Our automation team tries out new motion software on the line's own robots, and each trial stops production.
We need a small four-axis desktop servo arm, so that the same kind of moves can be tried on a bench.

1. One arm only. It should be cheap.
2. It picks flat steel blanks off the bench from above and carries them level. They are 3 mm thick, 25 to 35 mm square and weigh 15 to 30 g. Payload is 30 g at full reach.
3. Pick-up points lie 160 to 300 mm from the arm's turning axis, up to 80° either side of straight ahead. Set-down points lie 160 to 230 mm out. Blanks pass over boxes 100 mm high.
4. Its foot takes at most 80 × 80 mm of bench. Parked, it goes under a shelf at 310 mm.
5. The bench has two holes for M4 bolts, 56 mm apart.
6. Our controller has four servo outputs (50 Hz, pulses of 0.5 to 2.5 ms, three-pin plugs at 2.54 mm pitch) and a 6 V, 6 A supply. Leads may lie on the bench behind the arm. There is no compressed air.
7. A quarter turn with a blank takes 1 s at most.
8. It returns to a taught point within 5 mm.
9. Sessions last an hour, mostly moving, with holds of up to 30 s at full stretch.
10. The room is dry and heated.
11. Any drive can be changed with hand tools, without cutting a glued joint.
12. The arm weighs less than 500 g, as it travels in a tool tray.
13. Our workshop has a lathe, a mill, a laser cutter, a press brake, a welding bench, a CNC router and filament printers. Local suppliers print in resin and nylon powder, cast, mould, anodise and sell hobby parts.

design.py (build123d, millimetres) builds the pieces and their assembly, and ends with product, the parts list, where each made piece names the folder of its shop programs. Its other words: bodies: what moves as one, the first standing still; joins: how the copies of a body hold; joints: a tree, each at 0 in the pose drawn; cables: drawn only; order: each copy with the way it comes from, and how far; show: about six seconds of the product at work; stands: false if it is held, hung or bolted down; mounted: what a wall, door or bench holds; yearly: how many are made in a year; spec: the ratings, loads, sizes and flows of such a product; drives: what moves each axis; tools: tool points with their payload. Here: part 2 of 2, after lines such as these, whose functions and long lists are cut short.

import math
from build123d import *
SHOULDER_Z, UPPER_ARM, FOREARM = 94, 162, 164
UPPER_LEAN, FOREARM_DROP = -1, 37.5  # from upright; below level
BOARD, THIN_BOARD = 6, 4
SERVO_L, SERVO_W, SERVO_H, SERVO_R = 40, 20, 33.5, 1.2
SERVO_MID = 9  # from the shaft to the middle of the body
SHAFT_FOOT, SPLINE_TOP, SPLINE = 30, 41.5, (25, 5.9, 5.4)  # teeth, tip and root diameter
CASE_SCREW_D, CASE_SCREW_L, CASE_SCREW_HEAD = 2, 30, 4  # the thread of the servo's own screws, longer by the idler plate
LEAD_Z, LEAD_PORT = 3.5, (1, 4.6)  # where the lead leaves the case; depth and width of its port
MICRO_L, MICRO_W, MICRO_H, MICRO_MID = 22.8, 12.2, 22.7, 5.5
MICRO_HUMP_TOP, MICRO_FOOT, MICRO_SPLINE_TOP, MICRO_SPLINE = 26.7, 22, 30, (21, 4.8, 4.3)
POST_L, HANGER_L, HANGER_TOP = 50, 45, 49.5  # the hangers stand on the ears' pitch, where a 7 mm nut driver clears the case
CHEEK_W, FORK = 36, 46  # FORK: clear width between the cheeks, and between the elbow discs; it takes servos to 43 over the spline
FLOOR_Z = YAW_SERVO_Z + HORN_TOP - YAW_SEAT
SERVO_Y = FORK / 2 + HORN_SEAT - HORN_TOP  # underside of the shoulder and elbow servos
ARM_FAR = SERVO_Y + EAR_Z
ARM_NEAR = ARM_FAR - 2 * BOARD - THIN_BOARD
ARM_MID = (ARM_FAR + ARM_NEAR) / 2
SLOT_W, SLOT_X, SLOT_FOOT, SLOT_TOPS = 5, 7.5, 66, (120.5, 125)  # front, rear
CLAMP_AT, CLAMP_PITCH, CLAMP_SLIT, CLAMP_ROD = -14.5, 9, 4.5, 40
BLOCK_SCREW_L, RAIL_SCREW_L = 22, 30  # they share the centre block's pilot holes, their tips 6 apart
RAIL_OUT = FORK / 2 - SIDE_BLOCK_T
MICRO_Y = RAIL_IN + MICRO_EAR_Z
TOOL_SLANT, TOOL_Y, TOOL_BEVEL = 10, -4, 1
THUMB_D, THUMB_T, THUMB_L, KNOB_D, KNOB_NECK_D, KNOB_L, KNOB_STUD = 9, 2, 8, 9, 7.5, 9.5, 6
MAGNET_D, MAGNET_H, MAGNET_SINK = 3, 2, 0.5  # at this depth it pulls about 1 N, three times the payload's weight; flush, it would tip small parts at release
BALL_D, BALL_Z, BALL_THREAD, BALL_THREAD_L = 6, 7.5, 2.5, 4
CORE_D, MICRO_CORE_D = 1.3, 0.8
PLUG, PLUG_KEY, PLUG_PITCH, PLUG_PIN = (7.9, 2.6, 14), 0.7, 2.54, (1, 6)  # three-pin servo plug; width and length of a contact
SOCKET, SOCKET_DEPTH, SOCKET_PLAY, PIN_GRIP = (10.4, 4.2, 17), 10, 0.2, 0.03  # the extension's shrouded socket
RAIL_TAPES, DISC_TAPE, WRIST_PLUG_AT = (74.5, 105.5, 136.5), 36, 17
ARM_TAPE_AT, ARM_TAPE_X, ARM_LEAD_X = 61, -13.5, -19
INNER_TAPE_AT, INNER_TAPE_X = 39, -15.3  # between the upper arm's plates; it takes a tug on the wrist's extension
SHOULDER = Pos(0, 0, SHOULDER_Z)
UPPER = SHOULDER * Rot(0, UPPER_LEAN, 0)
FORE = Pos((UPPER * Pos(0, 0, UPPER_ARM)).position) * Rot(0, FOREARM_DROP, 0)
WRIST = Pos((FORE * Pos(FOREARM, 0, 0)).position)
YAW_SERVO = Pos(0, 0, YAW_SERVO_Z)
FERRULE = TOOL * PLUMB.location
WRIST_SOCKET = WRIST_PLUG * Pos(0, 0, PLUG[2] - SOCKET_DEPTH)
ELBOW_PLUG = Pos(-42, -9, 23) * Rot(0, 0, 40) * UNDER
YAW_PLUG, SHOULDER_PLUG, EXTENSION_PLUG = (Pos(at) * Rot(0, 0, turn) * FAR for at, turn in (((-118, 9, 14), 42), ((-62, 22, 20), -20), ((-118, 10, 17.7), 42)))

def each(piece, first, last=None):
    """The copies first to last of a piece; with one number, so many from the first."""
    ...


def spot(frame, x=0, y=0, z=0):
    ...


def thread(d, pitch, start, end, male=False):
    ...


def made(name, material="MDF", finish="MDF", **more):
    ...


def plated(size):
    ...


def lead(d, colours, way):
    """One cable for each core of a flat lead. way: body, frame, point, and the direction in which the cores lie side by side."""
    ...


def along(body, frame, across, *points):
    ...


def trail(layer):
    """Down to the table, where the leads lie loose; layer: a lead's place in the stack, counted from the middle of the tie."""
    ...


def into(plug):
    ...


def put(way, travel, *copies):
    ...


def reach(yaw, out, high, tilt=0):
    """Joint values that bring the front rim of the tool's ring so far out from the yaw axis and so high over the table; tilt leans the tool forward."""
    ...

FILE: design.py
def servo(name, title, grams, centre, shaft=("acetal (POM)", "white plastic")):
    """Case and output of a bought servo; the output shaft is 1 g of its mass."""
    return {f"{name} case": {"bought": title, "material": "ABS", "finish": "black plastic", "grams": grams - 1},
            f"{name} output": {"bought": title, "material": shaft[0], "finish": shaft[1], "grams": 1, "threads": [centre]}}


WORLD, X, Y, Z = Pos(0, 0, 0), (1, 0, 0), (0, 1, 0), (0, 0, 1)
ABOVE, BELOW, HORN_SIDE, BEARING_SIDE = Z, (0, 0, -1), Y, (0, -1, 0)
ARM_FRONT, ARM_BACK = (tuple(Vector(way, 0, 0).rotate(Axis.Y, UPPER_LEAN)) for way in (1, -1))
ARM_DOWN = tuple(Vector(BELOW).rotate(Axis.Y, UPPER_LEAN))
TANG_WAY, KNOB_WAY = tuple(Vector(0, 0, -1).rotate(Axis.Y, -TOOL_SLANT)), tuple(Vector(-1, 0, 0).rotate(Axis.Y, -TOOL_SLANT))

SERVO_CORES = ("#9c3420 plastic", "#e03a22 plastic", "#f0682c plastic")  # ground, supply, pulse
MICRO_CORES = ("black plastic", "#8c1c24 plastic", "white plastic")
SERVO_END, LEAD_Y = SERVO_L / 2 - SERVO_MID - LEAD_PORT[0], SERVO_Y + LEAD_Z
ON_ARM, ON_RAIL, ON_DISC = ARM_NEAR - CORE_D / 2 - 0.05, RAIL_OUT + MICRO_CORE_D / 2 + 0.05, FORK / 2 + BOARD + MICRO_CORE_D / 2 + 0.05
IN_SLOT, IN_ARM = -SLOT_X - SLOT_W / 2 + 1.5 * MICRO_CORE_D, ARM_FAR - BOARD - MICRO_CORE_D / 2 - 0.05

YAW_LEAD = [*along("base", YAW_SERVO, Y, (-SERVO_END, 0, LEAD_Z), (-SERVO_END - 6, 0, LEAD_Z + 0.5)),
            *along("base", WORLD, Y, (-31, -1, 20), (-43, -2, 26.5), (-51, -6, 28.5)), *trail(-2.2), *into(YAW_PLUG)]
SHOULDER_LEAD = [*along("upper arm", UPPER, X, (0, LEAD_Y, -SERVO_END), (0, LEAD_Y + 0.8, -SERVO_END - 4), (0, -13.8, -20)),
                 ("upper arm", UPPER, (-3, -9, -26), (1, 1, 0)),
                 *along("turret", WORLD, Y, (-11, -5, 66.5), (-22, -4, 65), (-35, -4, 58)),
                 *along("base", WORLD, Y, (-46, -5, 45), (-53, -8, 36)), *trail(0.5),
                 ("base", WORLD, (-110, 5, 20), (1, 1, 1)), ("base", WORLD, (-104, 12, 22), (1, 0, 3)), *along("base", WORLD, Z, (-88, 12, 21.5), (-72, 12, 21)), *into(SHOULDER_PLUG)]
ELBOW_LEAD = [*along("upper arm", UPPER * Pos(0, LEAD_Y, UPPER_ARM), Y, (0, 0, SERVO_END), (0, 0, SERVO_END + 2), (-2, 0, 17.5), (-7.5, 0, 19), (-13, 0, 13.5), (-16, 0, -4)),
              ("upper arm", UPPER, (-17.5, -14.5, 135), (1, 1, 0)),
              *along("upper arm", UPPER, X, (-18.5, -12, 110), (ARM_LEAD_X, ON_ARM, ARM_TAPE_AT + 4), (ARM_LEAD_X, ON_ARM, ARM_TAPE_AT - 4), (-20, -12, 37), (-29, -15, 11)),
              ("turret", WORLD, (-37.5, -18, 74), (1, 1, 0)), ("base", WORLD, (-42, -15, 50), (1, 1, 0)),
              *into(ELBOW_PLUG)]
WRIST_LEAD = [*along("forearm", FORE * Pos(FOREARM + MICRO_L / 2 - MICRO_MID, MICRO_Y, 0), Z, (0, -4, 0), (0.8, -4, 0), (3.1, -3.1, 0), (4, -0.9, 0), (3.1, 1.3, 0), (0.8, 2.2, 0),
                     (-3, 2, 0), (-12, 1.2, 0), (-20.5, 1.2, 0), (-23.4, 0, 0), (-24.6, -2.8, 0), (-25.1, -5.8, 0), (-27, -8, 0)),
              *along("forearm", FORE, Z, (RAIL_TAPES[2] + 3, ON_RAIL + 0.05, 0), (RAIL_TAPES[2], ON_RAIL, 0), (RAIL_TAPES[2] - 3, ON_RAIL, 0), (RAIL_TAPES[1], ON_RAIL, 0),
                     (RAIL_TAPES[0], ON_RAIL, 0), (RAIL_TAPES[0] - 2, ON_RAIL, 0), (67.5, ON_RAIL + 2, 0), (64, 24.5, -0.5), (59, ON_DISC + 1.5, -1), (50, ON_DISC + 3, -1), (42, ON_DISC + 2.7, -0.5),
                     (DISC_TAPE + 2.7, ON_DISC + 0.15, 0), (DISC_TAPE + 1, ON_DISC, 0), (DISC_TAPE - 2, ON_DISC, 0), (WRIST_PLUG_AT + PLUG[2], ON_DISC + 0.8, 0))]
# The extension from the wrist's socket crosses the elbow on its axis, well above the screw heads, and runs down inside the upper arm
WRIST_EXTENSION = [*along("forearm", WRIST_SOCKET, X, (0, 0, SOCKET[2]), (0, 0.3, SOCKET[2] + 2)), *along("forearm", FORE, Z, (2, ON_DISC + 5, -0.5)),
                   *along("upper arm", UPPER * Pos(0, 0, UPPER_ARM), (2, 0, -1), (-4, ON_DISC + 6, -7), (-9.5, ON_DISC + 3, -17.5), (-12.5, 27.5, -23), (-13, 19, -26)),
                   *along("upper arm", UPPER, X, (-13, 11, 130), (-9.5, 7.5, 120)), ("upper arm", UPPER, (-8, 2, 114), (1, 1, 1)),
                   *along("upper arm", UPPER, Y, (IN_SLOT, ARM_MID, 105), (IN_SLOT, ARM_MID, 70), (IN_SLOT, ARM_MID, 66), (-13, ARM_MID, 58)),
                   *along("upper arm", UPPER, (-1, 0, 0), *((INNER_TAPE_X, IN_ARM, INNER_TAPE_AT + z) for z in (8, 3, -3))), ("upper arm", UPPER, (-19.5, ARM_MID, 28), (-1, 1, 0)),
                   *along("upper arm", UPPER, Y, (-26, ARM_MID, 18), (-32, ARM_MID, 5)),
                   ("turret", WORLD, (-35, 2, 75), Y), *along("base", WORLD, Y, (-40, 1, 50), (-44, -3, 40), (-52, -7, 33)), *trail(-0.5), *into(EXTENSION_PLUG)]

PLASTIC_GEARED = "standard hobby servo, body 40 x 20, 6 V 1 A, 0.54 N m, plastic gears, ball-raced output"
METAL_GEARED = "standard hobby servo, body 40 x 20, 6 V 2.5 A, 1.1 N m, metal gears, ball-raced output"
CENTRE_THREAD = thread(3, 0.5, (0, 0, SPLINE_TOP), (0, 0, SPLINE_TOP - 7.5))
OWN_SCREWS = 2.4  # grams: a servo's own four case screws, which give way to longer ones under an idler plate
PICK, PLACE, PART_T, ROLL_OFF = (-50, 210), (55, 225), 3, 40  # yaw and reach of the two places; the steel part's thickness; the tool's tilt as it lets go

product = {
    "name": "Wooden servo desk arm",
    "yearly": 1,  # a one-off prototype
    "pieces": {
        **made("Bottom plate"), **made("Top plate"), **made("Turret floor"), **made("Inner foot"), **made("Outer foot"),
        **made("Horn cheek"), **made("Bearing cheek"), **made("Upper arm plate"), **made("Core strip"), **made("Servo cradle", "plywood", "plywood"),
        **made("Horn disc"), **made("Bearing disc"), **made("Servo rail"), **made("Window rail"), **made("Side block"), **made("Centre block"),
        **made("Glide ring", "acetal (POM)", "#6b4a34 plastic"),  # the brown, PTFE-filled grade
        **made("Idler plate", "acetal (POM)", "black plastic"),
        **made("Idler pin", "aluminium 6061-T6", "black anodised aluminium"),
        **made("Tool stem", "PA12", "black plastic"), **made("Tool holder", "PA12", "black plastic"),
        **made("Ferrule", "brass C360", "brass"),
        **servo("Yaw servo", PLASTIC_GEARED, 38, CENTRE_THREAD),  # it keeps its own case screws, which aren't drawn
        **servo("Shoulder servo", METAL_GEARED, 55 - OWN_SCREWS, CENTRE_THREAD, ("brass C360", "brass")),
        **servo("Elbow servo", PLASTIC_GEARED, 38 - OWN_SCREWS, CENTRE_THREAD),
        **servo("Micro servo", "micro hobby servo, body 22.8 x 12.2, 6 V 0.6 A, 0.18 N m", 9, thread(2, 0.4, (0, 0, MICRO_SPLINE_TOP), (0, 0, MICRO_SPLINE_TOP - 5))),
        "Horn": {"bought": "round servo horn 25T, 21 mm", "material": "PA6", "finish": "white plastic"},
        "Micro horn": {"bought": "round micro servo horn 21T, 15 mm", "material": "PA6", "finish": "white plastic"},
        # A bearing weighs 5 g; its balls and black seals are drawn as one with the outer ring
        "Bearing outer ring": {"bought": "BEARING 625", "finish": "blackened steel", "grams": 3.6},
        "Bearing inner ring": {"bought": "BEARING 625", "grams": 1.4},
        "Post": plated(f"ROD M2.5x{POST_L}"), "Hanger": plated(f"ROD M2.5x{HANGER_L}"), "Clamp rod": plated(f"ROD M2.5x{CLAMP_ROD}"),
        "Foot screw": plated("ISO10642 M2.5x20"), "Pin screw": plated("ISO10642 M2x6"),
        "Case screw": {**plated(f"countersunk self-tapping screw for plastics {CASE_SCREW_D} x {CASE_SCREW_L}"), "material": "cold-heading steel C10C",
                       "threads": [thread(CASE_SCREW_D, -0.8, (0, 0, (CASE_SCREW_D - CASE_SCREW_HEAD) / 2), (0, 0, -CASE_SCREW_L), True)]},
        "Yaw screw": plated("ISO7045 M3x8"), "Centre screw": plated("ISO7045 M3x8"), "Ear screw": plated("ISO7045 M2.5x25"), "Stem screw": plated("ISO7045 M2x6"),
        "Floor screw": plated("TAPPING 2.6x9.5"), "Horn screw": plated("TAPPING 2.6x9.5"),
        "Block screw": plated(f"TAPPING 2.2x{BLOCK_SCREW_L}"), "Rail screw": plated(f"TAPPING 2.2x{RAIL_SCREW_L}"),
        "Micro screw": plated("ISO7045 M1.6x12"), "Micro horn screw": plated("TAPPING 1.6x5"), "Micro nut": plated("ISO4032 M1.6"),
        # The nuts, the yaw, centre and pin screws and the ball stud are secured with locking lacquer
        "Nut": plated("ISO4032 M2.5"), "Jam nut": plated("ISO4035 M2.5"), "Washer": plated("ISO7089 M2.5"),
        "Spacer": {"bought": "nylon spacer 2.7 x 5 x 4", "material": "PA6", "finish": "white plastic"},
        "Insert": {"bought": "INSERT M3x4"}, "Magnet": {"bought": f"MAGNET {MAGNET_D}x{MAGNET_H}"},
        "Thumb screw": {"bought": "flat thumb screw M3x8, head 9", "material": "stainless steel 304", "finish": "stainless steel",
                        "threads": [thread(3, 0.5, (0, 0, 0), (0, 0, -THUMB_L), True)]},
        "Knob": {"bought": "plastic thumb knob with stud M3x6", "material": "PA6", "finish": "black plastic", "grams": 1,
                 "threads": [thread(3, 0.5, (0, 0, 0), (0, 0, -KNOB_STUD), True)]},
        "Ball stud": {"bought": "ball stud M2.5, ball 6", "material": "steel C45", "finish": "#3a4650 paint",
                      "threads": [thread(BALL_THREAD, 0.45, (0, 0, 0), (0, 0, -BALL_THREAD_L), True)]},
        "Tape": {"bought": "PVC adhesive tape, strip 5.5 x 24", "material": "PVC", "finish": "#5b82d6 plastic"},
        "Arm tape": {"bought": "PVC adhesive tape, strip 5.5 x 25", "material": "PVC", "finish": "#5b82d6 plastic"},
        "Tie": {"bought": "PVC adhesive tape, wrap 5.5 x 40", "material": "PVC", "finish": "#5b82d6 plastic"},
        "Plug": {"bought": "three-pin servo plug, 2.54 pitch, keyed, 3 A", "material": "PA6", "finish": "black plastic"},
        "Socket": {"bought": "three-pin servo extension socket, 2.54 pitch, shrouded and keyed, 3 A", "material": "PA6", "finish": "black plastic"},
    },
    # The bearings' inner rings are a slip fit on their pins, and are listed with them
    "bodies": {
        "base": ["Bottom plate-1"],
        "turret": ["Turret floor-1", "Yaw servo output-1", "Shoulder servo output-1", *each("Horn", 2), *each("Floor screw", 4), "Yaw screw-1", *each("Horn screw", 4), "Centre screw-1",
                   *each("Inner foot", 2), *each("Outer foot", 2), *each("Foot screw", 4), *each("Nut", 4), "Horn cheek-1", "Bearing cheek-1", "Bearing outer ring-1"],
        "upper arm": [*each("Upper arm plate", 2), *each("Core strip", 2), "Servo cradle-1", "Shoulder servo case-1", "Elbow servo case-1", *each("Clamp rod", 2),
                      *each("Ear screw", 4), *each("Washer", 9, 20), *each("Nut", 5, 12), *each("Spacer", 4), *each("Idler plate", 2), *each("Idler pin", 2),
                      *each("Pin screw", 2), *each("Case screw", 8), *each("Bearing inner ring", 2), "Arm tape-1", "Tape-5"],
        "forearm": ["Horn disc-1", "Bearing disc-1", "Servo rail-1", "Window rail-1", *each("Side block", 2), "Centre block-1", *each("Block screw", 4), *each("Rail screw", 4),
                    "Elbow servo output-1", "Horn-3", *each("Horn screw", 5, 8), "Centre screw-2", "Bearing outer ring-2", "Micro servo case-1",
                    *each("Micro screw", 2), *each("Micro nut", 2), *each("Tape", 4), "Plug-1", "Socket-1"],
        "tool": ["Tool stem-1", "Tool holder-1", "Micro servo output-1", "Micro horn-1", *each("Micro horn screw", 2), "Stem screw-1", *each("Insert", 2),
                 "Thumb screw-1", "Knob-1", "Ferrule-1", "Magnet-1", "Ball stud-1"],
    },
    # The ranges are the controller's limits, within each servo's 180 degrees
    "joints": [
        {"name": "yaw", "type": "hinge", "on": "base", "moves": "turret", "at": [0, 0, FLOOR_Z], "axis": [0, 0, 1], "range": [-90, 90]},
        {"name": "shoulder", "type": "hinge", "on": "turret", "moves": "upper arm", "at": spot(SHOULDER), "axis": [0, 1, 0], "range": [-60, 90]},
        {"name": "elbow", "type": "hinge", "on": "upper arm", "moves": "forearm", "at": spot(FORE), "axis": [0, 1, 0], "range": [-144, 6]},
        {"name": "wrist", "type": "hinge", "on": "forearm", "moves": "tool", "at": spot(WRIST), "axis": [0, 1, 0], "range": [-112, 38]},
    ],
    "joins": [
        *([foot, "Turret floor-1", "glue"] for foot in each("Inner foot", 2)),
        *([plate, inner, "glue"] for plate in each("Upper arm plate", 2) for inner in (*each("Core strip", 2), "Servo cradle-1")),
        ["Servo cradle-1", "Shoulder servo case-1", "clamp"],
        ["Side block-1", "Horn disc-1", "glue"], ["Side block-1", "Servo rail-1", "glue"], ["Centre block-1", "Servo rail-1", "glue"], ["Side block-2", "Window rail-1", "glue"],
        ["Bearing outer ring-1", "Bearing cheek-1", "glue"], ["Bearing outer ring-2", "Bearing disc-1", "glue"],
        *([insert, "Tool holder-1", "press"] for insert in each("Insert", 2)),  # knurled, and melted in with a hot tip
        ["Ferrule-1", "Tool holder-1", "glue"], ["Magnet-1", "Ferrule-1", "glue"],
        ["Socket-1", "Horn disc-1", "glue"],  # on double-sided tape, so that it peels off
        ["Plug-1", "Socket-1", "press"],  # its contacts grip the pins
        ["Tape-1", "Horn disc-1", "glue"], ["Arm tape-1", "Upper arm plate-2", "glue"], ["Tape-5", "Upper arm plate-1", "glue"],
        *([tape, "Servo rail-1", "glue"] for tape in each("Tape", 2, 4)),
    ],
    # peak: the servo's stall torque; rated: half of it; speed: without load. No joint has a brake: the arm sinks when the supply is off.
    "drives": [
        {"joint": "yaw", "by": ["Yaw servo case-1", "Yaw servo output-1"], "rated": 0.27, "peak": 0.54, "speed": 300, "brake": False},
        {"joint": "shoulder", "by": ["Shoulder servo case-1", "Shoulder servo output-1"], "rated": 0.55, "peak": 1.1, "speed": 300, "brake": False},
        {"joint": "elbow", "by": ["Elbow servo case-1", "Elbow servo output-1"], "rated": 0.27, "peak": 0.54, "speed": 300, "brake": False},
        {"joint": "wrist", "by": ["Micro servo case-1", "Micro servo output-1"], "rated": 0.09, "peak": 0.18, "speed": 600, "brake": False},
    ],
    "tools": [{"on": "Ferrule-1", "at": spot(FERRULE), "payload_kg": 0.03}],
    # One rail: 6 V, 6 A, from a supply beside the robot, with a stop switch that cuts all four drives, and a fuse for each lead.
    # The controller (a microcontroller on USB, with shared ground) stands there too, and gives each servo a 50 Hz pulse.
    # Each servo holds its own H-bridge and potentiometer; its lead has ground, 6 V and pulse, in a keyed 3 A plug.
    #   yaw       1 A at stall    22 AWG  YAW_LEAD to Plug-4
    #   shoulder  2.5 A at stall  22 AWG  SHOULDER_LEAD to Plug-3
    #   elbow     1 A at stall    22 AWG  ELBOW_LEAD to Plug-2
    #   wrist     0.6 A at stall  28 AWG  WRIST_LEAD to Plug-1, WRIST_EXTENSION from Socket-1 to Plug-5
    # There is no brake, fan or outside sensor.
    # Behind the base the leads, the ties and the other plugs lie loose, and yaw and shoulder draw them in by up to 100 mm;
    # they are listed with the base
    "cables": [*(core for way in (YAW_LEAD, SHOULDER_LEAD, ELBOW_LEAD) for core in lead(CORE_D, SERVO_CORES, way)),
               *(core for way in (WRIST_LEAD, WRIST_EXTENSION) for core in lead(MICRO_CORE_D, MICRO_CORES, way))],
    "order": [
        {"group": "stand", "steps": [
            {"put": ["Bottom plate-1"]}, put(ABOVE, 10, *each("Jam nut", 4)), put(ABOVE, 10, *each("Post", 4)), put(BELOW, 10, *each("Jam nut", 5, 8)), put(ABOVE, 15, *each("Jam nut", 9, 12))]},
        {"put": ["@stand"]},
        {"group": "turret", "steps": [
            {"put": ["Turret floor-1"]}, put(BELOW, 10, "Horn-1"), put(ABOVE, 15, *each("Floor screw", 4)), put(ABOVE, 10, *each("Inner foot", 2)),
            put(BEARING_SIDE, 8, *each("Nut", 2)), put(HORN_SIDE, 8, *each("Nut", 3, 4))]},
        # The yaw servo's height is set with the turret on, while the nuts under its ears are open from below
        {"group": "deck", "steps": [
            {"put": ["Top plate-1"]}, put(ABOVE, 50, *each("Hanger", 4)), put(ABOVE, 10, *each("Jam nut", 17, 20)), put(BELOW, 45, *each("Jam nut", 21, 24)), put(BELOW, 40, *each("Jam nut", 25, 28)),
            put(BELOW, 40, *each("Washer", 4)), put(BELOW, 55, "Yaw servo case-1", "Yaw servo output-1"), put(BELOW, 35, *each("Washer", 5, 8)), put(BELOW, 35, *each("Jam nut", 29, 32)),
            put(ABOVE, 10, "Glide ring-1"), put(ABOVE, 15, "@turret"), put(ABOVE, 35, "Yaw screw-1")]},
        put(ABOVE, 55, "@deck"), put(ABOVE, 10, *each("Jam nut", 13, 16)),
        *({"group": f"idler {k}", "steps": [{"put": [f"Idler plate-{k}"]}, put(BEARING_SIDE, 10, f"Idler pin-{k}"), put(HORN_SIDE, 10, f"Pin screw-{k}")]} for k in (1, 2)),
        {"group": "horn cheek", "steps": [{"put": ["Horn cheek-1"]}, put(BEARING_SIDE, 10, "Horn-2"), put(HORN_SIDE, 12, *each("Horn screw", 4))]},
        {"group": "bearing cheek", "steps": [{"put": ["Bearing cheek-1"]}, put(BEARING_SIDE, 10, "Bearing outer ring-1", "Bearing inner ring-1")]},
        {"group": "cradle", "steps": [
            {"put": ["Servo cradle-1"]}, put(HORN_SIDE, 30, "Shoulder servo case-1", "Shoulder servo output-1"), put(ARM_BACK, 60, *each("Clamp rod", 2)),
            put(ARM_BACK, 20, *each("Washer", 9, 10)), put(ARM_BACK, 20, *each("Nut", 5, 6)), put(ARM_FRONT, 20, *each("Washer", 11, 12)), put(ARM_FRONT, 20, *each("Nut", 7, 8))]},
        {"group": "upper arm", "steps": [
            {"put": ["Upper arm plate-1"]}, put(BEARING_SIDE, 10, *each("Core strip", 2), "Tape-5"), put(BEARING_SIDE, 10, *each("Spacer", 4)),
            put(BEARING_SIDE, 15, "Upper arm plate-2"), put(ARM_DOWN, 45, "@cradle"),
            put(HORN_SIDE, 30, "Elbow servo case-1", "Elbow servo output-1"), put(HORN_SIDE, 25, *each("Washer", 13, 16)), put(HORN_SIDE, 45, *each("Ear screw", 4)),
            put(BEARING_SIDE, 15, *each("Washer", 17, 20)), put(BEARING_SIDE, 15, *each("Nut", 9, 12)),
            put(BEARING_SIDE, 15, "@idler 1"), put(BEARING_SIDE, 15, "@idler 2"), put(BEARING_SIDE, 40, *each("Case screw", 8)),
            put(HORN_SIDE, 15, "@horn cheek"), put(HORN_SIDE, 15, "Centre screw-1"), put(BEARING_SIDE, 15, "@bearing cheek")]},
        put(ABOVE, 30, "@upper arm"),
        put(HORN_SIDE, 10, "Outer foot-1"), put(HORN_SIDE, 25, *each("Foot screw", 2)), put(BEARING_SIDE, 10, "Outer foot-2"), put(BEARING_SIDE, 25, *each("Foot screw", 3, 4)),
        {"group": "stem", "steps": [{"put": ["Tool stem-1"]}, put(HORN_SIDE, 10, "Micro horn-1"), put(HORN_SIDE, 15, *each("Micro horn screw", 2))]},
        {"group": "ferrule", "steps": [{"put": ["Ferrule-1"]}, put(BELOW, 8, "Magnet-1"), put(ABOVE, 8, "Ball stud-1")]},
        {"group": "holder", "steps": [{"put": ["Tool holder-1"]}, put(KNOB_WAY, 8, *each("Insert", 2)), put(ABOVE, 35, "@ferrule")]},
        {"group": "wrist", "steps": [
            {"put": ["Servo rail-1"]}, put(BEARING_SIDE, 20, "Micro servo case-1", "Micro servo output-1"), put(HORN_SIDE, 20, *each("Micro screw", 2)),
            put(BEARING_SIDE, 15, *each("Micro nut", 2)), put(BEARING_SIDE, 12, "@stem"), put(BEARING_SIDE, 10, "Stem screw-1")]},
        {"group": "forearm", "steps": [
            {"put": ["Horn disc-1"]}, put(BEARING_SIDE, 10, "Horn-3"), put(HORN_SIDE, 12, *each("Horn screw", 5, 8)),
            *(put(BEARING_SIDE, 25, layer) for layer in ("Side block-1", "@wrist", "Centre block-1")), put(HORN_SIDE, 30, *each("Block screw", 4))]},
        put(HORN_SIDE, 60, "@forearm"), put(HORN_SIDE, 15, "Centre screw-2"),
        {"group": "bearing disc", "steps": [{"put": ["Bearing disc-1"]}, put(BEARING_SIDE, 10, "Bearing outer ring-2", "Bearing inner ring-2")]},
        {"group": "window rail", "steps": [{"put": ["Window rail-1"]}, put(BEARING_SIDE, 10, "Side block-2")]},
        put(BEARING_SIDE, 35, "@window rail"), put(BEARING_SIDE, 15, "@bearing disc"), put(BEARING_SIDE, 40, *each("Rail screw", 4)),
        put(TANG_WAY, 35, "@holder"), put(KNOB_WAY, 12, "Thumb screw-1", "Knob-1"),
        {"group": "wrist plug", "steps": [{"put": ["Socket-1"]}, put(Vector(X).rotate(Axis.Y, FOREARM_DROP), 15, "Plug-1")]},
        put(HORN_SIDE, 10, "@wrist plug"), put(HORN_SIDE, 10, *each("Tape", 4)), put(BEARING_SIDE, 10, "Arm tape-1"), put((-1, 0, 0), 20, *each("Plug", 2, 5), *each("Tie", 3)),
    ],
    # It fetches a steel part from the table with its magnet, carries it level, and sets it down on the other side.
    # To let go it presses the part on the table with the ring's front rim (2.5 N) and rolls over that rim, which takes 0.07 N m at the wrist.
    # The magnet is then 3.9 off the part, pulls less than 0.05 N, and leaves it behind.
    "show": [
        {"move": reach(*PICK, 60), "seconds": 0.9},
        {"move": reach(*PICK, PART_T), "seconds": 0.6},
        {"move": reach(*PICK, 180), "seconds": 0.7},
        {"move": reach(*PLACE, 60), "seconds": 1},
        {"move": reach(*PLACE, PART_T), "seconds": 0.6},
        *({"move": reach(*PLACE, PART_T, ROLL_OFF * k / 3), "seconds": 0.25} for k in (1, 2, 3)),
        {"move": reach(*PLACE, 30, ROLL_OFF), "seconds": 0.4},
        {"move": {"yaw": 20, "shoulder": -15, "elbow": -70, "wrist": -30}, "seconds": 1},
        {"move": {"yaw": 0, "shoulder": 0, "elbow": 0, "wrist": 0}, "seconds": 0.8},
    ],
    # With the arm out its centre of mass lies beyond the base, so the bottom plate is bolted to the bench.
    "stands": False,
    "mounted": ["Bottom plate-1"],
    "spec": {"grams": 375, "volts": 6},
}
